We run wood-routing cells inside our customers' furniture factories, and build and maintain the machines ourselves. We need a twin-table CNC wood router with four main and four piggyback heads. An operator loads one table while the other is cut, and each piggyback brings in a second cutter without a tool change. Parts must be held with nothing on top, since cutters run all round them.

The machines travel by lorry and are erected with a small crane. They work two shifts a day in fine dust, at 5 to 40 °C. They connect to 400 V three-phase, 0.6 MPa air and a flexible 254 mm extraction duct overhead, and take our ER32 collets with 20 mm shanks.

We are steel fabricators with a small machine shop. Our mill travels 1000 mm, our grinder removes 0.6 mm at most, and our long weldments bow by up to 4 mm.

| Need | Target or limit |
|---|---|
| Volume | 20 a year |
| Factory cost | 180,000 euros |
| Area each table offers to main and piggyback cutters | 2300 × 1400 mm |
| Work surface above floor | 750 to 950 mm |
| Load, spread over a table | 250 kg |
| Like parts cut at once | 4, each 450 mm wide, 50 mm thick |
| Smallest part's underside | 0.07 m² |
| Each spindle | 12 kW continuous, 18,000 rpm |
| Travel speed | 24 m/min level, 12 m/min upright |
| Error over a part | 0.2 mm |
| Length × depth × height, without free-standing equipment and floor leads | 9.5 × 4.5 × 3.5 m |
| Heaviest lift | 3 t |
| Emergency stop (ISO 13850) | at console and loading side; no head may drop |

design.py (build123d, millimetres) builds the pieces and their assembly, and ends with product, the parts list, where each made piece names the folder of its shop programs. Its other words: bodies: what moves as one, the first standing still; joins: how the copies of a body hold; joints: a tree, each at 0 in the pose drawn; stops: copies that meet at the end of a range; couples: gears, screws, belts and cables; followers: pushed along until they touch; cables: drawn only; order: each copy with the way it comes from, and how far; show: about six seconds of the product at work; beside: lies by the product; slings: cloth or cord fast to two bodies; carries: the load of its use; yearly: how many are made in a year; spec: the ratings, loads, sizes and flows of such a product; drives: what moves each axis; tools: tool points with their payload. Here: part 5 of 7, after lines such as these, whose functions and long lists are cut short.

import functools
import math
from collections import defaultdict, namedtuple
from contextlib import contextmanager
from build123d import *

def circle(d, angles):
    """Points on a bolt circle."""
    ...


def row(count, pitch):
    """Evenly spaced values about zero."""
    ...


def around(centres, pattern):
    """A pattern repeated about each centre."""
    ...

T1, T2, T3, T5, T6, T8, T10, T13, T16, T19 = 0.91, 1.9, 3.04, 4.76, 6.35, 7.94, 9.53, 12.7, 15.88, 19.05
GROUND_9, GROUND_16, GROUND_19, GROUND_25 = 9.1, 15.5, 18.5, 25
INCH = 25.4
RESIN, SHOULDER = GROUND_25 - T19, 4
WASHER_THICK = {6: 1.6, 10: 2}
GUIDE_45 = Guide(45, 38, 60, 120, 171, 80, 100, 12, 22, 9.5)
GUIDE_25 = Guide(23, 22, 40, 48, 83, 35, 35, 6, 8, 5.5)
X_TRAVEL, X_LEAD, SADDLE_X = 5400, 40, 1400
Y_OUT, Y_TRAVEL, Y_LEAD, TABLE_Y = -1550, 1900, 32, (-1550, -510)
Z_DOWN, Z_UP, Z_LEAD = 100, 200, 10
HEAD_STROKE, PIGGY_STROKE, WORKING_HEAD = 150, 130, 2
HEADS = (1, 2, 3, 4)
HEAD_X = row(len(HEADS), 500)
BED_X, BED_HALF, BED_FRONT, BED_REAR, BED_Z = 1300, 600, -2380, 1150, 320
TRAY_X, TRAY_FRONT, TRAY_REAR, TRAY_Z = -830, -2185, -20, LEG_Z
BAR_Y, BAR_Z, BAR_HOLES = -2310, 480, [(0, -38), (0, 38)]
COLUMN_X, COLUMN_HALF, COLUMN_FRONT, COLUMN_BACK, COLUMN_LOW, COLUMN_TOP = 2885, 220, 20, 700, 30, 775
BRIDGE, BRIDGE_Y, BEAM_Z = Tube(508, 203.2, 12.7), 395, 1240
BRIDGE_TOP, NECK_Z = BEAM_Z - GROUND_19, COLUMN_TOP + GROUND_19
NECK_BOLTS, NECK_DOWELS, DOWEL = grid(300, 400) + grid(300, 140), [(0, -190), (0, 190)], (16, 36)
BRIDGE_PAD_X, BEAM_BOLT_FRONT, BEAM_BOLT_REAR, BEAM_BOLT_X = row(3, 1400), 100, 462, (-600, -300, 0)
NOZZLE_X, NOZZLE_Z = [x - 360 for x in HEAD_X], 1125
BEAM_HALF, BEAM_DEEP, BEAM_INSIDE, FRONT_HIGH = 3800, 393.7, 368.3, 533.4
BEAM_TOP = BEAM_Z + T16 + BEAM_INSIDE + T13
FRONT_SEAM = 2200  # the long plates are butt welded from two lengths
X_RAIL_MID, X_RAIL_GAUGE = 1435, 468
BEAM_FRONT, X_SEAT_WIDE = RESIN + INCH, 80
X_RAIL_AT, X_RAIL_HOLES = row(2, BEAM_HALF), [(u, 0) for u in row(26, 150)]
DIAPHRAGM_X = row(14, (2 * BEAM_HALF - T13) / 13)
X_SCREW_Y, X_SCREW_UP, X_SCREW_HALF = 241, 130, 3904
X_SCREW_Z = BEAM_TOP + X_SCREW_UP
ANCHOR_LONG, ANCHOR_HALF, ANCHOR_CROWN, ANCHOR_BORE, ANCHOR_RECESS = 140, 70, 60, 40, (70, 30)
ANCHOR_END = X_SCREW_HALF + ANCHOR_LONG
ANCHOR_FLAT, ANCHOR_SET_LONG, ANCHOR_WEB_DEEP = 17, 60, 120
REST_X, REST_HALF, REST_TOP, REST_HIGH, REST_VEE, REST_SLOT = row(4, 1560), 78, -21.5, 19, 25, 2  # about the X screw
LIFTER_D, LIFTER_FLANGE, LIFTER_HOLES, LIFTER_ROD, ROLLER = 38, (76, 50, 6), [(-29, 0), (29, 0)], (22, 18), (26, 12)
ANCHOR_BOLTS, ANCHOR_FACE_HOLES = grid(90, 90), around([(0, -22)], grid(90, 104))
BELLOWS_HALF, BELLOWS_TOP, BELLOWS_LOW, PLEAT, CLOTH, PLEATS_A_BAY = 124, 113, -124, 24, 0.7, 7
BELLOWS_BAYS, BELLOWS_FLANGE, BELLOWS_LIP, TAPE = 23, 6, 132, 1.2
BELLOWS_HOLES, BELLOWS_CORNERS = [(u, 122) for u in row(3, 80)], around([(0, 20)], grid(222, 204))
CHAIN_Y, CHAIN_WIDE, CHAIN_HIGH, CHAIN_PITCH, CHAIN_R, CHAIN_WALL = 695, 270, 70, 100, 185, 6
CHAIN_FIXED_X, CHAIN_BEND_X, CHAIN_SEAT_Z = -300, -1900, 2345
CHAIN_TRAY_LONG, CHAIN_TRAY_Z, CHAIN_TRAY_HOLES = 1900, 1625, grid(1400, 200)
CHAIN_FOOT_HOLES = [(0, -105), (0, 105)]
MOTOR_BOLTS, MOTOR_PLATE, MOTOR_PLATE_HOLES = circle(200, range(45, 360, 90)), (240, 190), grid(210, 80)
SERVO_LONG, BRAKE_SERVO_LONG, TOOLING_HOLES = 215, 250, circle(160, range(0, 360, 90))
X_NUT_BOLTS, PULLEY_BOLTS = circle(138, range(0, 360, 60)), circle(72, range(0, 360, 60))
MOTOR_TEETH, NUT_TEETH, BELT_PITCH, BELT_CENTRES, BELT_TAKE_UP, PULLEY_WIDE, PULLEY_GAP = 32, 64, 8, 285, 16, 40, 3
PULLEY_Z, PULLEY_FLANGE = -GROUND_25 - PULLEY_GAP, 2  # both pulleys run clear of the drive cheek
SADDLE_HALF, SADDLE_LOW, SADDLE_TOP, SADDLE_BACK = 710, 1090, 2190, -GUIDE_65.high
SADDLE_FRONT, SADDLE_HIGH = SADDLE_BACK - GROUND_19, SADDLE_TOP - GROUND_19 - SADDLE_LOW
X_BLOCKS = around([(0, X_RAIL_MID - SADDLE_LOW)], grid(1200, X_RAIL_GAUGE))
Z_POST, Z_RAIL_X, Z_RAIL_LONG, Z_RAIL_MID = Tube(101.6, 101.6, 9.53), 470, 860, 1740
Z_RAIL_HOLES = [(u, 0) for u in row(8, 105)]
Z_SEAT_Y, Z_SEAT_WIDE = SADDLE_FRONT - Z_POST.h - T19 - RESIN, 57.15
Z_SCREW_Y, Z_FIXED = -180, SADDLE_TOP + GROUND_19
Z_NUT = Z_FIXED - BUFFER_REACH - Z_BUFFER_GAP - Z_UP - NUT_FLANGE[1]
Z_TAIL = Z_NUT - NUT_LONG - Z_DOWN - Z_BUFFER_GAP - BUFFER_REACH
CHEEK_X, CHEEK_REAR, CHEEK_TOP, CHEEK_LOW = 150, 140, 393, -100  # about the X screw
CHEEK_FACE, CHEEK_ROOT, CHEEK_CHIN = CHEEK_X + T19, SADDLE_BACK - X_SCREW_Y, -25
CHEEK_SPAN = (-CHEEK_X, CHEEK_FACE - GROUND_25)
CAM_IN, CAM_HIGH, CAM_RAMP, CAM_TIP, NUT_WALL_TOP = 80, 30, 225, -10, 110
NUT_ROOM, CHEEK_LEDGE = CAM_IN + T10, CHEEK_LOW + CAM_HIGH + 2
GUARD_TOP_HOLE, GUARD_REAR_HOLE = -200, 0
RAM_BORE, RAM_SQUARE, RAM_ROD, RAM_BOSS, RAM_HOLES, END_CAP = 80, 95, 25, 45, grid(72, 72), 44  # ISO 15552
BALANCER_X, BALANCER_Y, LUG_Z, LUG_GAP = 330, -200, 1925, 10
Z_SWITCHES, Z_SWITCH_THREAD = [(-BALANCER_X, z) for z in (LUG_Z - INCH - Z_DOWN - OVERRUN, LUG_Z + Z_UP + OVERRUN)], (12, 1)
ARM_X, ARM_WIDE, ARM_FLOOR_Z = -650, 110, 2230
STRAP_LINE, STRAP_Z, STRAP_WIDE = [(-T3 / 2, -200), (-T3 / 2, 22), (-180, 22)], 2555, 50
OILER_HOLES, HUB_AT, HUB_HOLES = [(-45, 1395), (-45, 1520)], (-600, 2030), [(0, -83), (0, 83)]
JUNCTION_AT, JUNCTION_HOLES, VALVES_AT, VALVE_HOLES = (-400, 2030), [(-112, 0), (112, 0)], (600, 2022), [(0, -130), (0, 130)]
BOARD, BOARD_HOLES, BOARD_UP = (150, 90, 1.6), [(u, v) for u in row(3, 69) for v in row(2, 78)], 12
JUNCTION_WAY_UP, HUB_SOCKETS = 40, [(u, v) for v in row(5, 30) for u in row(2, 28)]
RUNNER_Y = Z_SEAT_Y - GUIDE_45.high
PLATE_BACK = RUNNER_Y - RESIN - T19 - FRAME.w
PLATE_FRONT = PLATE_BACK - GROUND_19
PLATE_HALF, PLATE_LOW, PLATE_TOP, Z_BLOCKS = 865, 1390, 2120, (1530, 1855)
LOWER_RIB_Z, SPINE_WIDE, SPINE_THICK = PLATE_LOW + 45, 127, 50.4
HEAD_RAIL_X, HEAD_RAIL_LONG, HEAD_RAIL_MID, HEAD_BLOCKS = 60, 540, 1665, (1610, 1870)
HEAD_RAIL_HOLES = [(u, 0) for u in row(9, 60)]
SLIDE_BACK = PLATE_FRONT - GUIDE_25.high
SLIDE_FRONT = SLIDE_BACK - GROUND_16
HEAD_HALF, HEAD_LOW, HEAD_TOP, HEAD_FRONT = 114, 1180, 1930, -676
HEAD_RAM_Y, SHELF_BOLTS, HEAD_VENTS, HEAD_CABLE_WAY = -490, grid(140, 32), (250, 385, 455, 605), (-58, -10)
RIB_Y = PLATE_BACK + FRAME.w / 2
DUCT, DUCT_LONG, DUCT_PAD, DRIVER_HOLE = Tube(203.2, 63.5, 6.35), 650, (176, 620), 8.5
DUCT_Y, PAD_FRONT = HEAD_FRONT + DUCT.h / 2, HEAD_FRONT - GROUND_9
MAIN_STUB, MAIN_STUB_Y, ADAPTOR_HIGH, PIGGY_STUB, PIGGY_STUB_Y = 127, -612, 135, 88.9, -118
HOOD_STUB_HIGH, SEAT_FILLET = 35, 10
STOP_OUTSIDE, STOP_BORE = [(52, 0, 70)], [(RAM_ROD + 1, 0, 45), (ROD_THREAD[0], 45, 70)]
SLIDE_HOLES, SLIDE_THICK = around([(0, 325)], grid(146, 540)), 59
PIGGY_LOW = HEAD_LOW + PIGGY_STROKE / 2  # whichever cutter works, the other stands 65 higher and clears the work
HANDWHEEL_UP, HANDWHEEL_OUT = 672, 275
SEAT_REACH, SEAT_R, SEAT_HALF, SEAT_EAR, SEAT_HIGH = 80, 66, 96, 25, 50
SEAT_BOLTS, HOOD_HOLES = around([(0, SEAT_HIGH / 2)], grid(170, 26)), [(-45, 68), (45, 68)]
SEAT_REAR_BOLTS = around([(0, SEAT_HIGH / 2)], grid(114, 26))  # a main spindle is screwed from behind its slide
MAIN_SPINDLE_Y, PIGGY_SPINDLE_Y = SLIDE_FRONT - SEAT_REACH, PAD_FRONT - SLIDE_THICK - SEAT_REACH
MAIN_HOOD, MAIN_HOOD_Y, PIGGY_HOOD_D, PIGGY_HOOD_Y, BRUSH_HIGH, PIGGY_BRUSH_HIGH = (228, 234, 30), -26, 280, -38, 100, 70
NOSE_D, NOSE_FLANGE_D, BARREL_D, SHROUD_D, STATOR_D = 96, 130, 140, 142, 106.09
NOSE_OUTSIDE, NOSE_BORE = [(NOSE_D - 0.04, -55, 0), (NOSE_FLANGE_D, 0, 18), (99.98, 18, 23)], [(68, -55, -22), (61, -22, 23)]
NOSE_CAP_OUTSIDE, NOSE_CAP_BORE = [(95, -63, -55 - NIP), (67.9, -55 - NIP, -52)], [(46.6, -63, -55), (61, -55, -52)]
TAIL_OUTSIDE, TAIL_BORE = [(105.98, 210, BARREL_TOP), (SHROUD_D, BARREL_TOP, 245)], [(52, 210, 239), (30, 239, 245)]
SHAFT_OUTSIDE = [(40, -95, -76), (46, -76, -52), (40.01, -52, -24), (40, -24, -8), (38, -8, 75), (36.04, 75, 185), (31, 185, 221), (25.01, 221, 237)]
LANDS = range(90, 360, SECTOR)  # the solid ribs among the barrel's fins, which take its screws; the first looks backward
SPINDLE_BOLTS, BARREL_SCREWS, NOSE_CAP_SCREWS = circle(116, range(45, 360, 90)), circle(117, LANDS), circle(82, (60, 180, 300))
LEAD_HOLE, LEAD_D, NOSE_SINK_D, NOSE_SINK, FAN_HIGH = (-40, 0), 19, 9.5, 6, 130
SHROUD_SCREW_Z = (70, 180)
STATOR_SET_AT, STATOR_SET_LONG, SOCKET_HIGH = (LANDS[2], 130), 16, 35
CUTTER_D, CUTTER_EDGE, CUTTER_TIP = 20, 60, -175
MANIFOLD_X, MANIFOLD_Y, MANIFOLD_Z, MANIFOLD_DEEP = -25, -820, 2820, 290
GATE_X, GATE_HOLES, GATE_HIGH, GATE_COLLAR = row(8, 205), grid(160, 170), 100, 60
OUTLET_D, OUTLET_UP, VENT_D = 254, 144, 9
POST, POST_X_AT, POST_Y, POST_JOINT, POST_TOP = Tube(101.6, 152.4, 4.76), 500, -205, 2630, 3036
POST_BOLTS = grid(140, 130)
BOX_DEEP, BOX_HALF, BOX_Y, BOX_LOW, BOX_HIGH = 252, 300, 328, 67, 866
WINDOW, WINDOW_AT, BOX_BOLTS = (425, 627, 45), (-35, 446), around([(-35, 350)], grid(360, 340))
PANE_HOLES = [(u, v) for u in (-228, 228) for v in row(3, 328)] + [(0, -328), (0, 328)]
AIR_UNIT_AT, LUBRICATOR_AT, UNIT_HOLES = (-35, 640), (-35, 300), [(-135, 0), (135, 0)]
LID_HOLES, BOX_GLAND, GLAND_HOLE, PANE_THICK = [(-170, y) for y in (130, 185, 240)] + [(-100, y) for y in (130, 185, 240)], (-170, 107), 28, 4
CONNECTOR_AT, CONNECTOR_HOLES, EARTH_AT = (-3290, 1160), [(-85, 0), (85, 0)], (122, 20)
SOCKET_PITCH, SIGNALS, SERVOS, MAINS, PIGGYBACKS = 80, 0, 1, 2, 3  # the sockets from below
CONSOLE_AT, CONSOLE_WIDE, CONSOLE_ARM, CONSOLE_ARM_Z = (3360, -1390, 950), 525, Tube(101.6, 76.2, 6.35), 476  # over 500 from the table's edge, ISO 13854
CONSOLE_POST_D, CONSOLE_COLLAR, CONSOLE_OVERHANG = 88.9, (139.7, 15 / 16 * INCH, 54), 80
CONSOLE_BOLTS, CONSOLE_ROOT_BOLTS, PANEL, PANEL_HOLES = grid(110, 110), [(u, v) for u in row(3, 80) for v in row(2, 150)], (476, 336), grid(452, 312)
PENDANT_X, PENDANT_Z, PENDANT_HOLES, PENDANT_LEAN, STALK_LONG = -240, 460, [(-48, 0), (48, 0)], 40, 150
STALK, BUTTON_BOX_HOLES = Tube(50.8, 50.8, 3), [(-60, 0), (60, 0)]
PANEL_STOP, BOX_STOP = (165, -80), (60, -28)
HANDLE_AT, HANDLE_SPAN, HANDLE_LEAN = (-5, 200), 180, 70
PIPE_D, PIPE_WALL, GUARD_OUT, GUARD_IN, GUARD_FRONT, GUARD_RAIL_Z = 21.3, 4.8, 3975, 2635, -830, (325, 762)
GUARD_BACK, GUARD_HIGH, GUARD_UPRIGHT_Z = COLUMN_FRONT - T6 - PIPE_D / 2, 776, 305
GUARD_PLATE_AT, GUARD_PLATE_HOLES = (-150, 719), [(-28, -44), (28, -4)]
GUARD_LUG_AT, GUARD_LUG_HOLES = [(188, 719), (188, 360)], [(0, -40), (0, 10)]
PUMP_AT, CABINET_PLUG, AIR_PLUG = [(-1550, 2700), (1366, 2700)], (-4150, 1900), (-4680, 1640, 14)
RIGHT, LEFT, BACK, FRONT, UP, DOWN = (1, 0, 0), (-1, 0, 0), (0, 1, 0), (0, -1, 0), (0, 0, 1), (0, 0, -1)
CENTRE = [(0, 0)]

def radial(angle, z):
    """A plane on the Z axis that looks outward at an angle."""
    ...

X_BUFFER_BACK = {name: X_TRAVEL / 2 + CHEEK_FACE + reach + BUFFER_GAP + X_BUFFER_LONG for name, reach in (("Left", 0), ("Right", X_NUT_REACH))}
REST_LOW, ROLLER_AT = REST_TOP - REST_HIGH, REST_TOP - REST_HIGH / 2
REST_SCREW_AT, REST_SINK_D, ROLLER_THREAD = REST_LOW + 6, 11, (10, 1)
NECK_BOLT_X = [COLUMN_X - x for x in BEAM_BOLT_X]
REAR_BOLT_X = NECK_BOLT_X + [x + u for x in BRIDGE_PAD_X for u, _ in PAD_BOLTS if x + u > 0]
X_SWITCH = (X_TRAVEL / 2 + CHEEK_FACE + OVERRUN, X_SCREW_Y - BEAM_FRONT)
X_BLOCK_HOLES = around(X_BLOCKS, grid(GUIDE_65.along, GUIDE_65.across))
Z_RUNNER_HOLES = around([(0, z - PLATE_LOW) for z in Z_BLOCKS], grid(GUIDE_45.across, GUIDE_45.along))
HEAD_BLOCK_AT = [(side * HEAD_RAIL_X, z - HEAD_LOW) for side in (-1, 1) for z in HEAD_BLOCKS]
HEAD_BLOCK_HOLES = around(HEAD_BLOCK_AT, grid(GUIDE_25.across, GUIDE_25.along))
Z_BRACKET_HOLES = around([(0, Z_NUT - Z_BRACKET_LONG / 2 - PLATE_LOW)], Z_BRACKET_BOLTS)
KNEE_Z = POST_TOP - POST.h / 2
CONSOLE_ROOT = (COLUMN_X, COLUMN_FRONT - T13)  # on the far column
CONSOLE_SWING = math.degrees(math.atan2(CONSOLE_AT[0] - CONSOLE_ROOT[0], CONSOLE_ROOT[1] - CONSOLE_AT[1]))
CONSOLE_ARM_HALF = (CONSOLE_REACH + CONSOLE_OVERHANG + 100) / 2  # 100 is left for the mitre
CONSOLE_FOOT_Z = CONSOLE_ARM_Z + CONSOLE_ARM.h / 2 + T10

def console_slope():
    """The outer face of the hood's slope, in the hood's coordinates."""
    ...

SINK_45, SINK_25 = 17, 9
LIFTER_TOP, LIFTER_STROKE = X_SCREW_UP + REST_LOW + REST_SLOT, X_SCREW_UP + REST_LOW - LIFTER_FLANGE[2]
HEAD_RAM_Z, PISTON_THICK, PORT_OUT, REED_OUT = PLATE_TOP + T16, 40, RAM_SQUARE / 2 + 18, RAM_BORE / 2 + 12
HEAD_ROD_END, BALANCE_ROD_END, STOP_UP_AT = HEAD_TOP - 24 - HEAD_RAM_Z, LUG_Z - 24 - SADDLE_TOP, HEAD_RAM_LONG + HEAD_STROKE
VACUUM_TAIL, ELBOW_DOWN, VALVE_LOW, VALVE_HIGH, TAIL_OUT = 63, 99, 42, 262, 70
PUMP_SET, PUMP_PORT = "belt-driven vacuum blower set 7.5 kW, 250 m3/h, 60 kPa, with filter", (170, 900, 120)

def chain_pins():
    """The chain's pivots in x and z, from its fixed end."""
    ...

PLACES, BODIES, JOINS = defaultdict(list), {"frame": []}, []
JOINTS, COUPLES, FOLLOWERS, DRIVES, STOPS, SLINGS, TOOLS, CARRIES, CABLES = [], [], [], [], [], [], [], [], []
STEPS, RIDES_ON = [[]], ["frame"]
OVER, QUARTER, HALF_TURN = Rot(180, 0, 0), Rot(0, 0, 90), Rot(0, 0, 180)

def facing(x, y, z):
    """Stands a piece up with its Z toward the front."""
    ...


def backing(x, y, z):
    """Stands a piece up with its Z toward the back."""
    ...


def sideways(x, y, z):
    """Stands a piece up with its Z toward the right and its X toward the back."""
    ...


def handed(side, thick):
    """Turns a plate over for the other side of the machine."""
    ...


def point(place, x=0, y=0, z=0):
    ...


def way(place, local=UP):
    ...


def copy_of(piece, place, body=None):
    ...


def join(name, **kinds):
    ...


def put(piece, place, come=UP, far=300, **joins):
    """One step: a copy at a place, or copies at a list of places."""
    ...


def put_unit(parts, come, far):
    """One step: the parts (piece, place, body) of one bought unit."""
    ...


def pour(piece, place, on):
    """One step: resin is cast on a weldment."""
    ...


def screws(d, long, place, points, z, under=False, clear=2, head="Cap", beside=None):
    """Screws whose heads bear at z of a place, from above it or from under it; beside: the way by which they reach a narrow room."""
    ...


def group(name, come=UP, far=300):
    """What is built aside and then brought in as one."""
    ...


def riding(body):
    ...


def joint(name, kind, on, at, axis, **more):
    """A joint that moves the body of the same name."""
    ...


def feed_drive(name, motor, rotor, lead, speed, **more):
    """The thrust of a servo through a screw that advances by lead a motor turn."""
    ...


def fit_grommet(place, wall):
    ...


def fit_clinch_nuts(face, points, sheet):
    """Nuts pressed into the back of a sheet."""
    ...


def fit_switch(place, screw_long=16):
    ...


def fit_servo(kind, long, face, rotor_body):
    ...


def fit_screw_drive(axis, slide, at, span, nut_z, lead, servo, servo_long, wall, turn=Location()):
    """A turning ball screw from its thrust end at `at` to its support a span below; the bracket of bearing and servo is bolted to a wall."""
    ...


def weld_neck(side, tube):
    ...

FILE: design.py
def weld_beam():
    inside, rear = BEAM_Z + T16, BEAM_FRONT + BEAM_DEEP
    long = put("Beam front long", facing(-BEAM_HALF, BEAM_FRONT, X_RAIL_MID))
    short = put("Beam front short", facing(FRONT_SEAM, BEAM_FRONT, X_RAIL_MID), RIGHT, weld=long)
    webs = {x: put("Beam diaphragm", sideways(x - T13 / 2, (BEAM_FRONT + rear - T13) / 2, inside + BEAM_INSIDE / 2), BACK, weld=long if x < FRONT_SEAM else short) for x in DIAPHRAGM_X}
    first, gusset_y = {"floor": [], "roof": [], "back": []}, [X_SCREW_Y + v + T13 / 2 for v in row(2, 2 * BELLOWS_HALF - T13)]
    for side in (-1, 1):
        half, fronts = [web for x, web in webs.items() if x * side > 0], [long] if side < 0 else [long, short]
        floor = put("Beam floor", Pos(0, BEAM_FRONT, BEAM_Z) * handed(side, T16), DOWN, weld=half + fronts + first["floor"])
        end, inner = half[:2] if side < 0 else half[:-3:-1]
        struts = put("Anchor web", [facing(side * (DIAPHRAGM_X[-2] + T13 / 2), y, BEAM_TOP - T13) * handed(side, T13) for y in gusset_y], weld=[end, inner])
        roof = put("Beam roof", Pos(0, BEAM_FRONT, BEAM_TOP - T13) * handed(side, T13), weld=half + fronts + struts + first["roof"])
        back = put("Beam back", facing(0, rear, inside) * handed(side, T13), BACK, weld=[floor, roof, end] + first["back"])
        put("Beam lug", [Pos(side * x, BEAM_BOLT_REAR, BEAM_Z) for x in REAR_BOLT_X], BACK, weld=floor)
        gussets = put("Shelf gusset", [facing(side * BEAM_HALF, y, BEAM_TOP - GROUND_19) * handed(side, T13) for y in gusset_y], (side, 0, 0), weld=end)
        put("Beam shelf", Pos(side * BEAM_HALF, X_SCREW_Y, BEAM_TOP - GROUND_19) * handed(side, GROUND_19), weld=[roof, *gussets])
        if side < 0:
            first = {"floor": [floor], "roof": [roof], "back": [back]}
            arms = [x + u for x in CHAIN_TRAY_X for u, _ in CHAIN_TRAY_HOLES[::2]]
            put("Chain tray arm", [Pos(x, CHAIN_Y, CHAIN_TRAY_Z - T19) * Rot(0, 0, -90) for x in arms], BACK, weld=back)
    return long


CHAIN_TRAY_X = (-1.5 * CHAIN_TRAY_LONG, -0.5 * CHAIN_TRAY_LONG)
CONNECTOR = backing(CONNECTOR_AT[0], BRIDGE_Y + BRIDGE.w / 2, CONNECTOR_AT[1])


def socket_at(k):
    return CONNECTOR * Pos(0, SOCKET_PITCH * k)


def erect_gantry():
    with group("bridge", UP, 600):
        tube = put("Bridge tube", Pos(0, BRIDGE_Y, BRIDGE_TOP - BRIDGE.h / 2))
        put("Bridge pad", [Pos(x, BEAM_BOLT_REAR, BRIDGE_TOP) for x in BRIDGE_PAD_X], weld=tube)
        rear_faces = [weld_neck(side, tube) for side in (-1, 1)]
        for piece in ("Near fascia", "Far fascia"):
            put(piece, facing(0, BRIDGE_Y - BRIDGE.w / 2, BRIDGE_TOP - BRIDGE.h), FRONT, weld=tube)
        put("Connector plate", CONNECTOR, BACK, weld=rear_faces[0])
    screws(20, 40, Pos(0, BRIDGE_Y, NECK_Z), around([(-COLUMN_X, 0), (COLUMN_X, 0)], NECK_BOLTS), 0)
    for n, x in enumerate((-COLUMN_X, COLUMN_X), 1):
        put("Dowel", [Pos(x + u, BRIDGE_Y + v, COLUMN_TOP - DOWEL[1] / 2) for u, v in NECK_DOWELS], UP, 500, press=[f"Column top-{n}", f"Neck foot-{n}"])
    put("Blow nozzle", [facing(x, BRIDGE_Y - BRIDGE.w / 2, NOZZLE_Z) for x in NOZZLE_X], FRONT, 30)
    for k in (SIGNALS, SERVOS, MAINS, PIGGYBACKS):
        put("Signal connector" if k == SIGNALS else "Base connector", socket_at(k) * Pos(0, 0, T13), BACK, 150)
        screws(6, 16, socket_at(k), CONNECTOR_HOLES, T13 + 6)
    put("Earth stud", CONNECTOR * Pos(*EARTH_AT, T13), BACK, 30)
    with group("beam", UP, 600):
        front = weld_beam()
        for rail in [facing(x, 0, X_RAIL_MID) * turn * Pos(0, X_RAIL_GAUGE / 2) for turn in (HALF_TURN, Location()) for x in X_RAIL_AT]:
            pour("X rail bedding", rail, front)
            put("X rail", rail, FRONT)
            screws(16, 50, rail, X_RAIL_HOLES, -BEAM_FRONT, under=True)
    screws(16, 35, Pos(0, BEAM_BOLT_REAR, BEAM_Z), [(side * x, 0) for side in (-1, 1) for x in REAR_BOLT_X], T19)
    screws(16, 35, Pos(0, BEAM_BOLT_FRONT, BRIDGE_TOP), [(side * x, 0) for side in (-1, 1) for x in NECK_BOLT_X], 0, under=True)
    for side in (-1, 1):
        pad = Pos(side * X_SWITCH[0], X_SCREW_Y, BEAM_TOP)
        put("Switch pad", pad)
        fit_switch(pad * Pos(0, 0, T13), 30)
    for x in CHAIN_TRAY_X:
        put("Chain tray", sideways(x - CHAIN_TRAY_LONG / 2, CHAIN_Y, CHAIN_TRAY_Z))
        screws(6, 16, Pos(x, CHAIN_Y, CHAIN_TRAY_Z), CHAIN_TRAY_HOLES, T3)


# ---------------------------------------------------------------- saddle and X drive
SADDLE = Pos(SADDLE_X, 0, 0)
JUNCTION = SADDLE * backing(JUNCTION_AT[0], SADDLE_BACK, JUNCTION_AT[1])


def on_x_screw(x):
    return sideways(x, X_SCREW_Y, X_SCREW_Z)


def z_rail_at(x):
    return SADDLE * facing(x, Z_SEAT_Y, Z_RAIL_MID) * QUARTER


def weld_saddle():
    plate = put("Saddle plate", SADDLE * facing(0, SADDLE_BACK, SADDLE_LOW))
    posts = put("Z rail post", [SADDLE * facing(x, SADDLE_FRONT - Z_POST.h / 2, SADDLE_LOW + SADDLE_HIGH / 2) * QUARTER for x in (-Z_RAIL_X, Z_RAIL_X)], FRONT, weld=plate)
    put("Tail shelf", SADDLE * Pos(0, Z_SCREW_Y, Z_TAIL), FRONT, weld=[plate, *posts])
    top = put("Saddle top", SADDLE * Pos(0, Z_SCREW_Y, SADDLE_TOP - GROUND_19), weld=[plate, *posts])
    put("Drip plate", SADDLE * Pos(0, -150, SADDLE_LOW - T10), DOWN, weld=[plate, *posts])
    seats, pillars = [], []
    for side, post in zip((-1, 1), posts):
        seats.append(put("Z rail seat", z_rail_at(side * Z_RAIL_X) * Pos(0, 0, -RESIN - T19), FRONT, weld=post))
        put("Saddle side", SADDLE * sideways(side * (SADDLE_HALF + T16 / 2) - T16 / 2, 0, SADDLE_LOW), (side, 0, 0), weld=[plate, top])
        pillars.append(put("Lower post", SADDLE * facing(side * POST_X_AT, POST_Y, (SADDLE_TOP + POST_JOINT - T13) / 2) * QUARTER, weld=top))
        put("Lower post flange", SADDLE * Pos(side * POST_X_AT, POST_Y, POST_JOINT - T13), weld=pillars[-1])
    cheeks = [put(piece, on_x_screw(SADDLE_X + x), BACK, weld=plate) for piece, x in (("Plain cheek", -CHEEK_FACE), ("Drive cheek", CHEEK_SPAN[1]))]
    box = SADDLE * Pos(0, X_SCREW_Y, X_SCREW_Z)
    webs = put("Cheek web", [box * Pos(0, 0, z) for z in (CHEEK_CHIN, CHEEK_TOP - T13 - 1)], BACK, weld=[plate, *cheeks])
    apron = put("Belt apron", box * facing(0, -NUT_ROOM, 0), BACK, weld=cheeks + webs)
    floor = put("Nut box floor", box * Pos(0, 0, CHEEK_LOW), DOWN, weld=cheeks)
    cams = put("Rest cam", [box * facing(0, y, 0) for y in (-CAM_IN, NUT_ROOM)], DOWN, weld=[floor, *cheeks])
    join(apron, weld=cams[0])
    put("Nut box back", box * facing(0, NUT_ROOM + T16, 0), BACK, weld=[cams[1], *cheeks])
    sides = put("Chain arm side", [SADDLE * sideways(ARM_X + u - T6 / 2, 0, SADDLE_TOP) for u in row(2, ARM_WIDE + T6)], weld=top)
    put("Chain arm floor", SADDLE * Pos(ARM_X, 0, ARM_FLOOR_Z), DOWN, weld=sides)
    put("Chain seat", SADDLE * Pos(ARM_X, CHAIN_Y, CHAIN_SEAT_Z - T6), weld=sides)
    put("Loop strap", SADDLE * Pos(-POST_X_AT - POST.w / 2, 0, STRAP_Z), LEFT, weld=pillars[0])
    for x, seat in zip((-Z_RAIL_X, Z_RAIL_X), seats):
        pour("Z rail bedding", z_rail_at(x), seat)


def fit_screw_rest(n, x):
    """A gas spring holds the rest up under the X screw, until the saddle's cams run over its rollers."""
    name, foot = f"screw rest {n}", Pos(x, X_SCREW_Y, BEAM_TOP)
    body, rod = put_unit([("Rest lifter", foot), ("Lifter rod", foot, name)], UP, 200)
    screws(6, 16, foot, LIFTER_HOLES, LIFTER_FLANGE[2])
    with riding(name):
        with group(name, UP, 100):
            put("Screw rest", on_x_screw(x - T19 / 2))
            rollers = [put("Rest roller", stand(x, X_SCREW_Y + out[1] * REST_HALF, X_SCREW_Z + ROLLER_AT), out, 30) for stand, out in ((facing, FRONT), (backing, BACK))]
        screws(6, 16, foot, CENTRE, X_SCREW_UP + REST_SCREW_AT)
    joint(name, "slide", "frame", point(foot), UP, range=[-LIFTER_STROKE, 0])
    STOPS.append({"joint": name, "at": 0, "between": [rod, body]})
    FOLLOWERS.append({"joint": name, "between": [rollers[0], "Rest cam-1"], "toward": 1})

def fit_x_drive():
    face = on_x_screw(SADDLE_X + CHEEK_FACE)
    with riding("saddle"):
        _, nut = put_unit([("X nut bearing", face), ("X ball nut", face, "x nut")], RIGHT, 100)
        screws(10, 35, face, X_NUT_BOLTS, 16)
        with riding("x nut"):
            large = put("Nut pulley", face * Pos(0, 0, PULLEY_Z), [(-30, 0, 0), (0, 0, 500)])
            screws(8, 55, face, PULLEY_BOLTS, PULLEY_Z - PULLEY_WIDE, under=True)
        plate = face * Pos(0, BELT_CENTRES)
        put("Slotted motor plate", plate, RIGHT, 120)
        put("Slot washer", [plate * Pos(*hole, GROUND_19) for hole in MOTOR_PLATE_HOLES], RIGHT, 20)
        screws(10, 35, plate, MOTOR_PLATE_HOLES, GROUND_19 + WASHER_THICK[10])
        motor, rotor = fit_servo("Servo", SERVO_LONG, plate * Pos(0, 0, GROUND_19), "x motor")
        with group("belt and motor pulley", [(-70, 0, 0), (0, 0, 500)]):
            with riding("x motor"):
                small = put("Motor pulley", face * Pos(0, BELT_CENTRES, PULLEY_Z), clamp=rotor)
            belt = put("Timing belt", face * Pos(0, 0, PULLEY_Z), [(0, 0, 100), (-70, 0, 0)])
    for n, x in enumerate(REST_X, 1):
        fit_screw_rest(n, x)
    screw = put("X ball screw", on_x_screw(0), RIGHT, 2 * ANCHOR_END)
    for side, name in ((-1, "Left"), (1, "Right")):
        out, end = (side, 0, 0), on_x_screw(side * ANCHOR_END) * handed(side, 0)
        middle = Pos(side * (ANCHOR_END - ANCHOR_LONG / 2), X_SCREW_Y, 0)
        back = on_x_screw(side * X_BUFFER_BACK[name]) * handed(side, 0)
        put("X buffer", back, out, 1300, clamp=screw)
        put("Buffer plate", back, out, 1300)
        put(f"{name} stop tube", back * Pos(0, 0, T16), out, 1300)
        put("Screw anchor", end, out)
        screws(16, 45, middle, ANCHOR_BOLTS, BEAM_TOP - GROUND_19, under=True)
        put("Locknut", end * Pos(0, 0, -ANCHOR_RECESS[1]), out, 60)
        put("Anchor set screw", middle * Pos(0, 0, X_SCREW_Z + ANCHOR_FLAT + ANCHOR_SET_LONG), UP, 70)
        put("Anchor nut", middle * Pos(0, 0, X_SCREW_Z + ANCHOR_CROWN), UP, 30)
        put("Bellows end plate", end, out)
        screws(8, 20, end, ANCHOR_FACE_HOLES, T6)
        start = on_x_screw(-ANCHOR_END if side < 0 else SADDLE_X + CHEEK_FACE)
        cloths = [copy_of(f"{name} bellows", start), copy_of(f"{name} bellows tapes", start)]
        SLINGS.extend([cloth, "frame", "saddle"] for cloth in cloths)
        STEPS[-1].append({"put": cloths, "in_place": "opened"})
        screws(6, 12, end, BELLOWS_CORNERS, T6, head="Button")
        with riding("saddle"):
            screws(6, 16, on_x_screw(SADDLE_X), BELLOWS_HOLES, side * (CHEEK_FACE + BELLOWS_FLANGE + TAPE), side < 0)
    with riding("saddle"):
        put("Belt guard", on_x_screw(SADDLE_X - CHEEK_FACE), BACK, 600)
        edges = [(u, 0) for u in row(2, 2 * CHEEK_X + T19)]
        screws(5, 12, Pos(SADDLE_X, X_SCREW_Y + GUARD_TOP_HOLE, X_SCREW_Z + CHEEK_TOP), edges, T2)
        screws(5, 12, backing(SADDLE_X, X_SCREW_Y + CHEEK_REAR, X_SCREW_Z + GUARD_REAR_HOLE), edges, T2)
    joint("saddle", "slide", "frame", (SADDLE_X, 0, X_RAIL_MID), RIGHT, range=[-X_TRAVEL / 2 - SADDLE_X, X_TRAVEL / 2 - SADDLE_X])
    joint("x nut", "hinge", "saddle", point(face), RIGHT)
    joint("x motor", "hinge", "saddle", point(face, 0, BELT_CENTRES, 100), RIGHT)
    COUPLES.append({"follows": "x nut", "drive": "saddle", "ratio": 360 / X_LEAD, "between": [nut, screw], "unit": True})
    COUPLES.append({"follows": "x motor", "drive": "x nut", "between": [small, large], "belt": belt})
    feed_drive("saddle", motor, rotor, X_LEAD * MOTOR_TEETH / NUT_TEETH, 400)


def erect_saddle():
    with riding("saddle"):
        put("X block", [SADDLE * facing(x, 0, SADDLE_LOW + z) for x, z in X_BLOCKS], RIGHT, 3300)
        with group("saddle", [(0, -50, 0), (0, 0, 44), (0, -600, 0)]):
            weld_saddle()
            put("Z limit switch", [SADDLE * backing(x, SADDLE_BACK, z) for x, z in Z_SWITCHES], BACK, 40)
            for piece, (x, z), fixings in (("Valve bank", VALVES_AT, VALVE_HOLES), ("Sensor hub", HUB_AT, HUB_HOLES)):
                put(piece, SADDLE * backing(x, SADDLE_BACK, z), BACK)
                screws(6, 35, SADDLE * backing(x, SADDLE_BACK, z), fixings, 20)
            box = put("Junction box", JUNCTION, BACK)
            screws(6, 16, JUNCTION, JUNCTION_HOLES, 4)
            put("Valve board", JUNCTION * Pos(0, 0, BOARD_UP), BACK)
            screws(3, 8, JUNCTION, BOARD_HOLES, BOARD_UP + BOARD[2])
            for side in (-1, 1):
                fit_grommet(JUNCTION * facing(0, side * (70 - T2 / 2), JUNCTION_WAY_UP) * handed(-side, 0), box)
            put("Junction lid", JUNCTION, BACK)
            (y, low), (_, high) = OILER_HOLES
            oiler = SADDLE * sideways(-SADDLE_HALF - T16, y, (low + high) / 2) * OVER
            put("Oil distributor", oiler, LEFT)
            screws(6, 16, oiler, [(0, v) for v in row(2, high - low)], 5)
        screws(16, 35, SADDLE * facing(0, SADDLE_FRONT, SADDLE_LOW), X_BLOCK_HOLES, 0)
    fit_x_drive()
    with riding("saddle"):
        chain = put("Cable chain", facing(CHAIN_FIXED_X, CHAIN_Y, CHAIN_TRAY_Z + T3 + CHAIN_HIGH / 2), [(0, 0, 80), (0, 500, 0)])
        screws(6, 12, SADDLE * Pos(ARM_X, CHAIN_Y, CHAIN_SEAT_Z), CHAIN_FOOT_HOLES, CHAIN_WALL)
    foot = Pos(CHAIN_FIXED_X, CHAIN_Y, CHAIN_TRAY_Z)
    screws(6, 16, foot, CHAIN_FOOT_HOLES, T3 + CHAIN_WALL)
    put("Chain nut", [foot * Pos(*hole) * OVER for hole in CHAIN_FOOT_HOLES], DOWN, 20)
    SLINGS.append([chain, "saddle", "frame"])


# ---------------------------------------------------------------- head plate, heads and spindles
def erect_head_plate():
    for x in (-Z_RAIL_X, Z_RAIL_X):
        rail = z_rail_at(x)
        with riding("saddle"):
            put("Z rail", rail, FRONT)
            screws(12, 45, rail, Z_RAIL_HOLES, GUIDE_45.rail_h - SINK_45)
        with riding("head plate"):
            for z in Z_BLOCKS[::-1]:
                put("Guide block", rail * Pos(z - Z_RAIL_MID, 0), [(0, 0, SADDLE_LOW + 110 - z), (0, -200, 0)])
    face = SADDLE * facing(0, PLATE_BACK, PLATE_LOW)
    with riding("head plate"):
        with group("head plate", [(0, -10, 0), (0, 0, 45), (0, -240, 0), (0, 0, 600)]):
            plate = put("Head plate", face)
            ribs = [put("Plate lower rib", SADDLE * Pos(0, RIB_Y, LOWER_RIB_Z), BACK, weld=plate), put("Plate top rib", SADDLE * Pos(0, RIB_Y, PLATE_TOP - GROUND_25), BACK, weld=plate)]
            put("Plate spine", face * Pos(0, 0, -SPINE_THICK), BACK, weld=[plate, *ribs])
            put("Balance lug", [SADDLE * Pos(x, BALANCER_Y, LUG_Z) for x in (-BALANCER_X, BALANCER_X)], BACK, weld=plate)
            runners = put("Z runner", [SADDLE * facing(x, RUNNER_Y - RESIN, PLATE_LOW) for x in (-Z_RAIL_X, Z_RAIL_X)], BACK, weld=ribs)
            put("Plate end", [SADDLE * sideways(x - T10 / 2, PLATE_BACK, PLATE_LOW) for x in row(2, 2 * PLATE_HALF - T10)], BACK, weld=plate)
            for x, runner in zip((-Z_RAIL_X, Z_RAIL_X), runners):
                for z in Z_BLOCKS:
                    pour("Block bedding", SADDLE * facing(x, RUNNER_Y, z), runner)
            put("Z nut bracket", SADDLE * Pos(0, Z_SCREW_Y, Z_NUT), BACK)
            screws(16, 100, face, Z_BRACKET_HOLES, GROUND_19)
            for n in HEADS:
                erect_head(n)
        screws(12, 45, SADDLE * facing(0, RUNNER_Y, PLATE_LOW), around([(-Z_RAIL_X, 0), (Z_RAIL_X, 0)], Z_RUNNER_HOLES), GROUND_25)
    drive = SADDLE * Pos(0, Z_SCREW_Y, Z_FIXED)
    joint("head plate", "slide", "saddle", (SADDLE_X, Z_SEAT_Y, Z_RAIL_MID), UP, range=[-Z_DOWN, Z_UP])  # the controller stops the lowest cutter at the spoilboard
    with riding("saddle"):
        motor, rotor = fit_screw_drive("Z", "head plate", drive, Z_FIXED - Z_TAIL, Z_NUT - Z_FIXED, Z_LEAD, "Brake servo", BRAKE_SERVO_LONG, GROUND_19)
        for x in (-BALANCER_X, BALANCER_X):
            foot = SADDLE * Pos(x, BALANCER_Y, SADDLE_TOP) * QUARTER
            with group("left balancer" if x < 0 else "right balancer", UP, 400):
                put_unit([("Balance cylinder", foot), ("Balance piston", foot, "head plate")], UP, 400)
                with riding("head plate"):
                    put("Jam nut", foot * Pos(0, 0, LUG_Z - SADDLE_TOP), DOWN, 50)
            screws(10, 30, foot, RAM_HOLES, -GROUND_19, under=True, beside=(math.copysign(250, -x), -40, 0))
    feed_drive("head plate", motor, rotor, Z_LEAD, 200, brake=True)


def build_spindle(name, at, baffled):
    """A spindle on its seat; `at` is the middle of the seat's top face."""
    with riding(name):
        shaft = put("Spindle shaft", at)
    inner, _ = put_unit([("Nose inner ring", at, name), ("Nose outer ring", at)], UP, 320)
    join(inner, press=shaft)
    with riding(name):
        put("Locknut", at * Pos(0, 0, NOSE_BORE[0][2]))
    put("Spindle nose", at, UP, 320)
    put("Nose cap", at, DOWN, 60)
    screws(5, 16, at, NOSE_CAP_SCREWS, NOSE_CAP_OUTSIDE[0][1], under=True)
    with riding(name):
        rotor = put("Spindle rotor", at, UP, 200, press=shaft)
    inner, _ = put_unit([("Tail inner ring", at * Pos(0, 0, SHAFT_OUTSIDE[-1][1]), name), ("Tail outer ring", at * Pos(0, 0, SHAFT_OUTSIDE[-1][1]))], UP, 40)
    join(inner, press=shaft)
    with group(f"{name} barrel"):
        barrel = put("Spindle barrel", at)
        stator = put("Spindle stator", at, UP, 220, press=barrel)  # shrunk into the heated barrel
        lock = at * radial(*STATOR_SET_AT).offset(STATOR_D / 2 + STATOR_SET_LONG).location
        put("Stator set screw", lock, way(lock), 30)
        put("Spindle shroud", at, UP, 220)  # set flush with the barrel's top, so that the tail shuts it
        screws(4, 8, at * radial(LANDS[0], 0).location, [(z, 0) for z in SHROUD_SCREW_Z], SHROUD_D / 2)
    screws(5, 25, at, BARREL_SCREWS, NOSE_SINK, under=True)
    put("Wave spring", at, UP, 30)
    put("Spindle tail", at, UP, 60)
    top = at * Pos(0, 0, TAIL_OUTSIDE[1][2])
    if baffled:
        put("Air baffle", top, UP, 30)
    put("Spindle fan", top * Pos(0, 0, T2 * baffled), UP, 30)
    screws(5, 50, top, BARREL_SCREWS, T2 * baffled + 6)
    put("Spindle seat", at * Pos(0, 0, -SEAT_HIGH), DOWN, 120)
    screws(8, 65, at, SPINDLE_BOLTS, -SEAT_HIGH, under=True)
    with riding(name):
        collet = put("Collet", at, DOWN, 60)
        put("Collet nut", at, DOWN, 60)
        cutter = put("Router cutter", at, DOWN, 60, clamp=collet)
    joint(name, "hinge", RIDES_ON[-1], point(at), DOWN)
    DRIVES.append({"joint": name, "by": [stator, rotor], "rated": 6.4, "peak": 9, "speed": 18000 * 6})
    TOOLS.append({"on": cutter, "at": point(at, 0, 0, CUTTER_TIP), "payload_kg": 2})


def fit_spindle(name, at, hood, brush, brush_y):
    under, main = at * Pos(0, 0, -SEAT_HIGH), hood == "Main hood"
    with group(name, DOWN if main else FRONT, 480):
        build_spindle(name, at, main)
        with group(f"{name} hood", DOWN, 150):
            plate = put(hood, under * Pos(0, 0, -T6))
            if not main:
                put("Hood stub", under * Pos(0, PIGGY_STUB_Y), weld=plate)
        screws(6, 16, under, HOOD_HOLES, -T6, under=True)
        put(brush, under * Pos(0, brush_y), DOWN, 120, clamp=plate)
    if main:
        screws(10, 35, under * facing(0, SEAT_REACH, 0), SEAT_REAR_BOLTS, -GROUND_16, under=True)
    else:
        screws(10, 40, under * facing(0, SEAT_REACH, 0), SEAT_BOLTS, SEAT_EAR)


def head_places(n):
    """The datum of main head n and of its piggyback, as they stand."""
    down = n == WORKING_HEAD
    head = SADDLE * Pos(HEAD_X[n - 1], 0, -HEAD_STROKE * down)
    return head, head * Pos(0, 0, -PIGGY_STROKE * down)


def erect_head(n):
    name, piggy_name, down = f"head {n}", f"piggyback {n}", n == WORKING_HEAD
    fixed, (head, piggy) = SADDLE * Pos(HEAD_X[n - 1], 0, 0), head_places(n)
    with riding("head plate"):
        for x in (-HEAD_RAIL_X, HEAD_RAIL_X):
            rail = fixed * facing(x, PLATE_FRONT, HEAD_RAIL_MID) * QUARTER
            put("Head rail", rail, FRONT)
            screws(6, 25, rail, HEAD_RAIL_HOLES, GUIDE_25.rail_h - SINK_25)
    with riding(name):
        put("Head block", [head * facing(x, PLATE_FRONT, HEAD_LOW + z) * QUARTER for x, z in HEAD_BLOCK_AT], UP, 800)
        back = head * facing(0, SLIDE_BACK, HEAD_LOW)
        with group(f"{name} frame", FRONT):
            duct = put("Head duct", head * facing(0, DUCT_Y, HEAD_LOW + DUCT_LONG / 2) * QUARTER)
            put("Duct pad", head * facing(0, HEAD_FRONT, HEAD_LOW), FRONT, weld=duct)
            sides = [put("Head side", head * sideways(side * (DUCT.w + T6) / 2 - T6 / 2, SLIDE_FRONT, HEAD_LOW), (side, 0, 0), weld=duct) for side in (-1, 1)]
            lid = put("Head lid", head * Pos(0, HEAD_RAM_Y, HEAD_TOP - INCH), weld=sides)
            put("Head slide", back, BACK, weld=[lid, *sides])
        screws(6, 22, back, HEAD_BLOCK_HOLES, GROUND_16)
        put("Duct adaptor", head * Pos(0, DUCT_Y, HEAD_LOW + DUCT_LONG), UP, 50, glue=duct)
        fit_spindle(f"spindle {n}", head * Pos(0, MAIN_SPINDLE_Y, HEAD_LOW + SEAT_HIGH), "Main hood", "Main brush", MAIN_HOOD_Y)
        front = head * facing(0, PAD_FRONT, HEAD_LOW)
        wheel_at = front * Pos(0, HANDWHEEL_UP, HANDWHEEL_OUT)
        base, table, wheel = put_unit([("Air slide", front), ("Slide table", piggy * facing(0, PAD_FRONT, HEAD_LOW), piggy_name), ("Handwheel", wheel_at, f"handwheel {n}")], FRONT, 100)
        screws(8, 16, front, SLIDE_HOLES, 7)
    with riding(piggy_name):
        fit_spindle(f"piggyback spindle {n}", piggy * Pos(0, PIGGY_SPINDLE_Y, PIGGY_LOW + SEAT_HIGH), "Piggyback hood", "Piggyback brush", PIGGY_HOOD_Y)
    foot, rod = fixed * Pos(0, HEAD_RAM_Y, HEAD_RAM_Z), head * Pos(0, HEAD_RAM_Y, HEAD_RAM_Z)
    with riding("head plate"):
        with group(f"{name} cylinder", UP, 450):
            put("Cylinder shelf", foot * Pos(0, 0, -T16))
            barrel, piston = put_unit([("Head cylinder", foot), ("Head piston", rod, name)], UP, 450)
            screws(10, 30, foot, RAM_HOLES, -T16, under=True)
            with riding(name):
                put("Jam nut", head * Pos(0, HEAD_RAM_Y, HEAD_TOP), DOWN, 50)
        screws(10, 35, fixed * Pos(0, RIB_Y, HEAD_RAM_Z), SHELF_BOLTS, 0)
    with riding(name):
        stop = put("Depth stop", rod * Pos(0, 0, STOP_UP_AT), UP, 80)
        put("Jam nut", rod * Pos(0, 0, STOP_UP_AT + STOP_OUTSIDE[0][2]), UP, 60)
    stroke, piggy_stroke = ([-full, 0] if down else [0, full] for full in (HEAD_STROKE, PIGGY_STROKE))
    joint(name, "slide", "head plate", point(fixed, 0, PLATE_FRONT, HEAD_RAIL_MID), DOWN, range=stroke)
    joint(piggy_name, "slide", name, point(front, 0, 250, 25), DOWN, range=piggy_stroke)
    joint(f"handwheel {n}", "hinge", name, point(wheel_at), FRONT, holds_by=[wheel, base])
    STOPS.append({"joint": name, "at": stroke[1], "between": [stop, barrel]})
    DRIVES.append({"joint": name, "by": [barrel, piston], "rated": 2720, "peak": 2720, "speed": 150})  # 80 bore less the rod, at 0.6 MPa
    DRIVES.append({"joint": piggy_name, "by": [base, table], "rated": 1050, "peak": 1050, "speed": 120})  # 50 bore less the rod


# ---------------------------------------------------------------- manifold, boxes and guards
MANIFOLD = SADDLE * Pos(MANIFOLD_X, MANIFOLD_Y, MANIFOLD_Z)


def erect_manifold():
    half = MANIFOLD_DEEP / 2
    with riding("saddle"):
        with group("manifold", UP, 500):
            floor = put("Manifold floor", MANIFOLD)
            wrap = put("Manifold wrap", MANIFOLD * facing(0, half - T3, T6), weld=floor)
            put("Manifold front", MANIFOLD * facing(0, T3 - half, T6), FRONT, weld=[floor, wrap])
            back = put("Manifold back", MANIFOLD * facing(0, half, T6), BACK, weld=[floor, wrap])
            put("Manifold outlet", MANIFOLD * backing(0, half, T6 + OUTLET_UP), BACK, weld=back)
            for x in (-POST_X_AT, POST_X_AT):
                arm = put("Manifold arm", SADDLE * sideways(x, POST_Y, KNEE_Z), BACK, weld=back)
                post = put("Upper post", SADDLE * Plane((x, POST_Y, KNEE_Z), UP, LEFT).location, DOWN, weld=arm)
                put("Knee gusset", SADDLE * sideways(x - T6 / 2, POST_Y - POST.h / 2, KNEE_Z - POST.h / 2), DOWN, weld=[arm, post])
                put("Upper post flange", SADDLE * Pos(x, POST_Y, POST_JOINT), DOWN, weld=post)
            put("Main gate", [MANIFOLD * Pos(x, 0) for x in GATE_X[0::2]], DOWN, 100)
            put("Piggyback gate", [MANIFOLD * Pos(x, 0) for x in GATE_X[1::2]], DOWN, 100)
            screws(6, 20, MANIFOLD, around([(x, 0) for x in GATE_X], GATE_HOLES), -14, under=True)
        screws(10, 25, SADDLE * Pos(0, POST_Y, POST_JOINT), around([(-POST_X_AT, 0), (POST_X_AT, 0)], POST_BOLTS), T13)


SERVICE = Pos(-COLUMN_X - COLUMN_HALF - T8, BOX_Y, BOX_LOW)


def erect_service_box():
    wall = SERVICE * sideways(0, 0, 0)
    pane = wall * Pos(*WINDOW_AT, -BOX_DEEP - T2 / 2) * handed(-1, 0)
    with group("service box", LEFT):
        shell = put("Service shell", SERVICE)
        fit_clinch_nuts(pane, PANE_HOLES, shell)
        back = put("Service back", wall, RIGHT, weld=shell)
        _, lid = put("Service lid", [SERVICE * Pos(0, 0, z) for z in (-T2, BOX_HIGH)], LEFT, weld=[back, shell])
    for hole in LID_HOLES:
        fit_grommet(SERVICE * Pos(*hole, BOX_HIGH + T2 / 2), lid)
    fit_grommet(SERVICE * facing(BOX_GLAND[0], -BOX_HALF, BOX_GLAND[1]), shell)
    screws(8, 20, wall, BOX_BOLTS, 0, under=True)
    for piece, spot in (("Air unit", AIR_UNIT_AT), ("Lubricator", LUBRICATOR_AT)):
        place = wall * Pos(*spot) * handed(-1, 0)
        put(piece, place, LEFT, 400)
        screws(6, 12, place, UNIT_HOLES, 6)
    put("Service pane", pane, LEFT, 50)
    screws(4, 8, pane, PANE_HOLES, PANE_THICK)


def erect_console():
    root, foot, top = facing(COLUMN_X, COLUMN_FRONT, CONSOLE_ARM_Z), Pos(*CONSOLE_AT[:2], CONSOLE_FOOT_Z), Pos(*CONSOLE_AT)
    with group("console arm", FRONT, 1000):
        plate = put("Console root", root)
        middle = Pos(*CONSOLE_ROOT, CONSOLE_ARM_Z) * Rot(0, 0, CONSOLE_SWING - 90) * Pos(CONSOLE_ARM_HALF - 100, 0)
        arm = put("Console arm", middle, FRONT, weld=plate)
        put("Console arm cap", middle * sideways(CONSOLE_ARM_HALF, 0, 0), way(middle, RIGHT), weld=arm)
        put("Console flange", foot * Pos(0, 0, -T10), weld=arm)
    screws(8, 25, root, CONSOLE_ROOT_BOLTS, T13)
    with group("console post"):
        flange = put("Console flange", top * Pos(0, 0, -T10))
        post = put("Console post", foot * Pos(0, 0, T10), DOWN, weld=flange)
        put("Console collar", top * Pos(0, 0, -T10 - CONSOLE_COLLAR[2]), DOWN, 450, weld=flange)
        put("Console foot", foot, DOWN, weld=post)
    screws(6, 16, foot, CONSOLE_BOLTS, T10)
    shell = top * sideways(-CONSOLE_WIDE / 2, 0, 0)
    slope = shell * console_slope().location
    with group("console"):
        hood = put("Console hood", shell)
        fit_clinch_nuts(slope, PANEL_HOLES, hood)
        pan = put("Console pan", shell, BACK, weld=hood)
        for z, come in ((-T2, LEFT), (CONSOLE_WIDE, RIGHT)):
            put("Console side", shell * Pos(0, 0, z), come, weld=[pan, hood])
        fit_grommet(top * Pos(0, 0, T2 / 2) * OVER, pan)
        for z, turn in ((-T2, OVER), (CONSOLE_WIDE + T2, Location())):
            handle = shell * Pos(*HANDLE_AT, z) * Rot(0, 0, HANDLE_LEAN) * turn
            put("Console handle", handle, way(handle), 50)
            screws(6, 12, handle, circle(HANDLE_SPAN, (0, 180)), -T2, under=True, clear=120)
    screws(6, 10, top, CONSOLE_BOLTS, T2)
    put("Operator panel", slope, way(slope), 120)
    screws(4, 10, slope, PANEL_HOLES, 6)
    put("Stop button", slope * Pos(*PANEL_STOP, 6), way(slope), 40)


def erect_pendant():
    foot, lean = facing(PENDANT_X - BED_X, BED_FRONT, PENDANT_Z), math.radians(PENDANT_LEAN)
    root, along = Vector(point(foot, 0, 0, T6)), Vector(0, -math.sin(lean), math.cos(lean))
    top = Plane(root + along * STALK_LONG, RIGHT, along).location
    with group("pendant", FRONT):
        plate = put("Pendant foot", foot)
        stalk = put("Pendant stalk", Plane(root, -along, LEFT).location, FRONT, weld=plate)
        put("Pendant plate", top, way(top), weld=stalk)
        put("Button box", top * Pos(0, 0, T6), way(top))
        screws(6, 16, top, BUTTON_BOX_HOLES, 0, under=True)
        put("Stop button", top * Pos(*BOX_STOP, T6 + 55), way(top), 40)
    screws(8, 20, foot, PENDANT_HOLES, T6)


def erect_barrier():
    inside = BED_X - BED_HALF
    ends = [sideways(side * inside, BAR_Y, BAR_Z) * handed(-side, 0) for side in (-1, 1)]
    with group("barrier", FRONT):
        bar = put("Barrier bar", sideways(T6 - inside, BAR_Y, BAR_Z))
        for end in ends:
            put("Barrier plate", end, way(end, DOWN), weld=bar)
    for end in ends:
        screws(8, 16, end, BAR_HOLES, T6)


def erect_guard(side):
    def rail(x, y, z, toward):
        return Plane(Vector(side * x, y, z) + Vector(toward) * (PIPE_D / 2), z_dir=toward).location

    def on_column(u, z):
        return facing(side * (COLUMN_X - u), COLUMN_FRONT, z)

    inward = (-side, 0, 0)
    with group("near guard" if side < 0 else "far guard", FRONT):
        rear, corner, inner = put("Guard post", [Pos(side * x, y, 0) for x, y in ((GUARD_OUT, GUARD_BACK), (GUARD_OUT, GUARD_FRONT), (GUARD_IN, GUARD_FRONT))])
        put("Guard side rail", [rail(GUARD_OUT, GUARD_FRONT, z, BACK) for z in GUARD_RAIL_Z], inward, weld=[rear, corner])
        put("Guard front rail", [rail(GUARD_OUT, GUARD_FRONT, z, inward) for z in GUARD_RAIL_Z], FRONT, weld=[corner, inner])
        returns = put("Guard side rail", [rail(GUARD_IN, GUARD_FRONT, z, BACK) for z in GUARD_RAIL_Z], inward, weld=inner)
        upright = put("Guard upright", Pos(side * GUARD_IN, GUARD_BACK, GUARD_UPRIGHT_Z), BACK, weld=returns)
        put("Guard spur", rail(GUARD_OUT, GUARD_BACK, GUARD_RAIL_Z[0], inward), BACK, weld=rear)
        top = put("Guard back rail", rail(GUARD_OUT, GUARD_BACK, GUARD_RAIL_Z[1], inward), BACK, weld=rear)
        put("Guard plate", on_column(*GUARD_PLATE_AT) * handed(-side, T6), BACK, weld=top)
        put("Guard lug", [on_column(*spot) * handed(-side, T6) for spot in GUARD_LUG_AT], BACK, weld=upright)
        for post, x, y in ((rear, GUARD_OUT, GUARD_BACK), (corner, GUARD_OUT, GUARD_FRONT), (inner, GUARD_IN, GUARD_FRONT), (upright, GUARD_IN, GUARD_BACK)):
            put("Pipe plug", Pos(side * x, y, GUARD_HIGH), UP, 30, press=post)
        put("Pipe plug", Pos(side * GUARD_IN, GUARD_BACK, GUARD_UPRIGHT_Z) * OVER, DOWN, 30, press=upright)
    fixings = around([GUARD_PLATE_AT], GUARD_PLATE_HOLES) + around(GUARD_LUG_AT, GUARD_LUG_HOLES)
    screws(8, 20, on_column(0, 0), [(-side * u, z) for u, z in fixings], T6, clear=150)


def plug_at(k):
    return Pos(*CABINET_PLUG) * Pos(-120 * (PIGGYBACKS - k), -60 * (PIGGYBACKS - k))


def erect_pumps():
    for x, y in PUMP_AT:
        put_unit([("Vacuum blower", Pos(x, y, 0)), ("Blower motor", backing(x + 200, y + 500, 460))], UP, 700)
    for k in (SIGNALS, SERVOS, MAINS, PIGGYBACKS):
        put("Signal plug" if k == SIGNALS else "Cabinet plug", plug_at(k))
    put("Air plug", facing(*AIR_PLUG))


# ---------------------------------------------------------------- hoses and cables
HOSE, DARK_HOSE, VACUUM_HOSE, SHEATH, AIR_LINE = "#b3a9a9 plastic", "#2c2a34 plastic", "#d8603c plastic", "black rubber", "#23232b plastic"
CHAIN_LANES = iter(row(16, 16))
MAIN_HOSES = [  # the hang of each hose, from the saddle's middle
    [(-725, -945, 2540), (-735, -1093, 2333), (-750, -1195, 2150), (-770, -1150, 2030), (-790, -1030, 2020), (-790, -890, 2075), (-770, -745, 2135), (-755, -635, 2085)],
    [(-310, -935, 2545), (-290, -1078, 2329), (-280, -1169, 2129), (-280, -1127, 1989), (-280, -995, 1940), (-275, -830, 1965), (-255, -660, 1960)],
    [(110, -935, 2555), (140, -1092, 2376), (160, -1166, 2210), (180, -1114, 2096), (205, -978, 2070), (230, -780, 2125), (245, -640, 2090)],
    [(540, -895, 2503), (580, -1010, 2284), (620, -1050, 2113), (670, -987, 2010), (710, -864, 2030), (740, -745, 2120), (750, -635, 2085)],
]
PIGGY_HOSES = [  # each about 2000 long, for head plate, head and piggyback all down
    [(-560, -920, 2400), (-600, -1010, 2100), (-640, -1100, 1895), (-715, -1225, 1680), (-785, -1335, 1510), (-815, -1305, 1405), (-800, -1160, 1395), (-750, -985, 1405)],
    [(-130, -895, 2400), (-150, -1010, 1930), (-305, -1165, 1675), (-400, -1245, 1440), (-375, -1165, 1285), (-245, -975, 1150)],
    [(320, -865, 2400), (345, -930, 2035), (200, -1100, 1780), (50, -1255, 1585), (0, -1310, 1465), (95, -1165, 1415), (235, -975, 1385)],
    [(720, -800, 2400), (575, -825, 2035), (450, -990, 1780), (350, -1130, 1590), (370, -1150, 1440), (510, -1075, 1385), (650, -1005, 1420), (740, -950, 1390)],
]

PENDANT_LEAD = [(-3280, -350), (-3100, -500), (-2700, -560), (-2100, -900), (-1760, -1250), (-1725, -2150)]  # inside the near guard, then under the bed


def on(body, place, *points):
    """Stations of a cable that ride on a body."""
    return [(body, point(place, *p)) for p in points]


def fixed(*points):
    return on("frame", Location(), *points)


def lying(d, points):
    return fixed(*[(x, y, d / 2) for x, y in points])


def cable(d, finish, *runs):
    """A smooth cable through its stations."""
    stations = [station for run in runs for station in run]
    spans = [Vector(b) - Vector(a) for (_, a), (_, b) in zip(stations, stations[1:])]
    headings = [(a * a.length ** 0.5 + b * b.length ** 0.5).normalized() for a, b in zip(spans[:1] + spans, spans + spans[-1:])]
    CABLES.append({"d": d, "finish": finish, "through": [[body, at, [round(v, 3) for v in heading]] for (body, at), heading in zip(stations, headings)]})


def lay_dust_hoses():
    for n, (main, piggy) in enumerate(zip(MAIN_HOSES, PIGGY_HOSES), 1):
        head, slide = head_places(n)
        for d, gate, hang, body, stub in ((MAIN_STUB + 11, GATE_X[2 * n - 2], main, f"head {n}", head * Pos(0, MAIN_STUB_Y, HEAD_LOW + DUCT_LONG + ADAPTOR_HIGH)),
                                          (PIGGY_STUB + 11, GATE_X[2 * n - 1], piggy, f"piggyback {n}", slide * Pos(0, PIGGY_SPINDLE_Y + PIGGY_STUB_Y, PIGGY_LOW + HOOD_STUB_HIGH))):
            cable(round(d), DARK_HOSE if hang is MAIN_HOSES[-1] else HOSE, on("saddle", MANIFOLD, (gate, 0, -GATE_COLLAR), (gate, 0, -GATE_HIGH - 20)),
                  on("saddle", SADDLE, *hang[:2]), on("head plate", SADDLE, *hang[2:4]), on(body, SADDLE, *hang[4:]), on(body, stub, (0, 0, 10), (0, 0, -30)))


def rolling_loop(n, aside=0):
    """Along a bed's tray and round the bend that rolls with its table."""
    valve, elbow = (PLACES[piece][n - 1] * Pos(aside, 0) for piece in ("Vacuum valve", "Vacuum elbow"))
    x, low, high = valve.position.X, TRAY_Z + T3 + VALVE_LOW, elbow.position.Z - ELBOW_DOWN
    bend = -1390 + (TABLE_Y[n - 1] - Y_OUT) / 2
    loop = [(x, bend + y, (low + high) / 2 + z) for y, z in circle(high - low, range(270, 89, -45))]
    return on("frame", valve, (0, -600, VALVE_LOW)) + fixed((x, bend + 150, low), *loop) + on(f"table {n}", elbow, (0, -110, -ELBOW_DOWN))


def lay_vacuum_hoses():
    for n, pump in enumerate(PLACES["Vacuum blower"], 1):
        valve, elbow, d = PLACES["Vacuum valve"][n - 1], PLACES["Vacuum elbow"][n - 1], VACUUM_TAIL + 7
        cable(d, VACUUM_HOSE, on("frame", valve, (0, -40, VALVE_LOW)), rolling_loop(n), on(f"table {n}", elbow, (0, -40, -ELBOW_DOWN)))
        (u, v, w), floor = PUMP_PORT, [(-380, 1220), (-900, 700), (-1250, 64), (-1382, -444), (-1241, -957)]
        cable(d, VACUUM_HOSE, on("frame", pump, (u, v - 40, w), (u, v + 60, w), *[(a, b, d / 2) for a, b in floor]),
              on("frame", valve, (-120, 1150, 110), (0, 700, VALVE_HIGH), (0, 250, VALVE_HIGH), (0, 40, VALVE_HIGH)))


def from_connector(lane, socket=SIGNALS):
    return on("frame", socket_at(socket), (-65, lane / 4, 60), (-150, lane / 3, 60))


def through_chain(lane):
    """Along the back of the bridge, through the drag chain and down its arm to the saddle."""
    pins = [(CHAIN_FIXED_X + p.X, CHAIN_Y + lane, CHAIN_TRAY_Z + T3 + CHAIN_HIGH / 2 + p.Y) for p in chain_pins()]
    turn, low, seat = (CHAIN_FIXED_X - CHAIN_BEND_X) // CHAIN_PITCH, pins[0][2], CHAIN_SEAT_Z + CHAIN_HIGH / 2
    back = [(x, BRIDGE_Y + BRIDGE.w / 2 + 20, CONNECTOR_AT[1] + lane) for x in (-2600, -400)]
    return (fixed(*back, (150 - lane, back[0][1], 1340), (200 - lane / 2, CHAIN_Y + lane, 1560), (50, CHAIN_Y + lane, low), pins[0], *pins[turn - 1:turn + 8])
            + on("saddle", Location(), pins[-2])
            + on("saddle", SADDLE * Pos(ARM_X, 0), (-40, CHAIN_Y + 0.85 * lane, seat), (20 + lane / 5, CHAIN_Y - 170, seat), (lane / 3, 300, ARM_FLOOR_Z + 70), (lane / 3, 120, ARM_FLOOR_Z + 70), (lane / 3, 25, ARM_FLOOR_Z + 160)))


def over_loop(lane):
    """The upright loop that lets the head plate rise and fall."""
    shift = SADDLE * Pos(ARM_X - 30 + lane / 3, 0)
    return on("saddle", shift, (0, 8, 2571), (0, -49, 2773), (0, -235, 2880), (0, -386, 2747)) + on("head plate", shift, (50, -420, 2544), (50, -385, 2290))
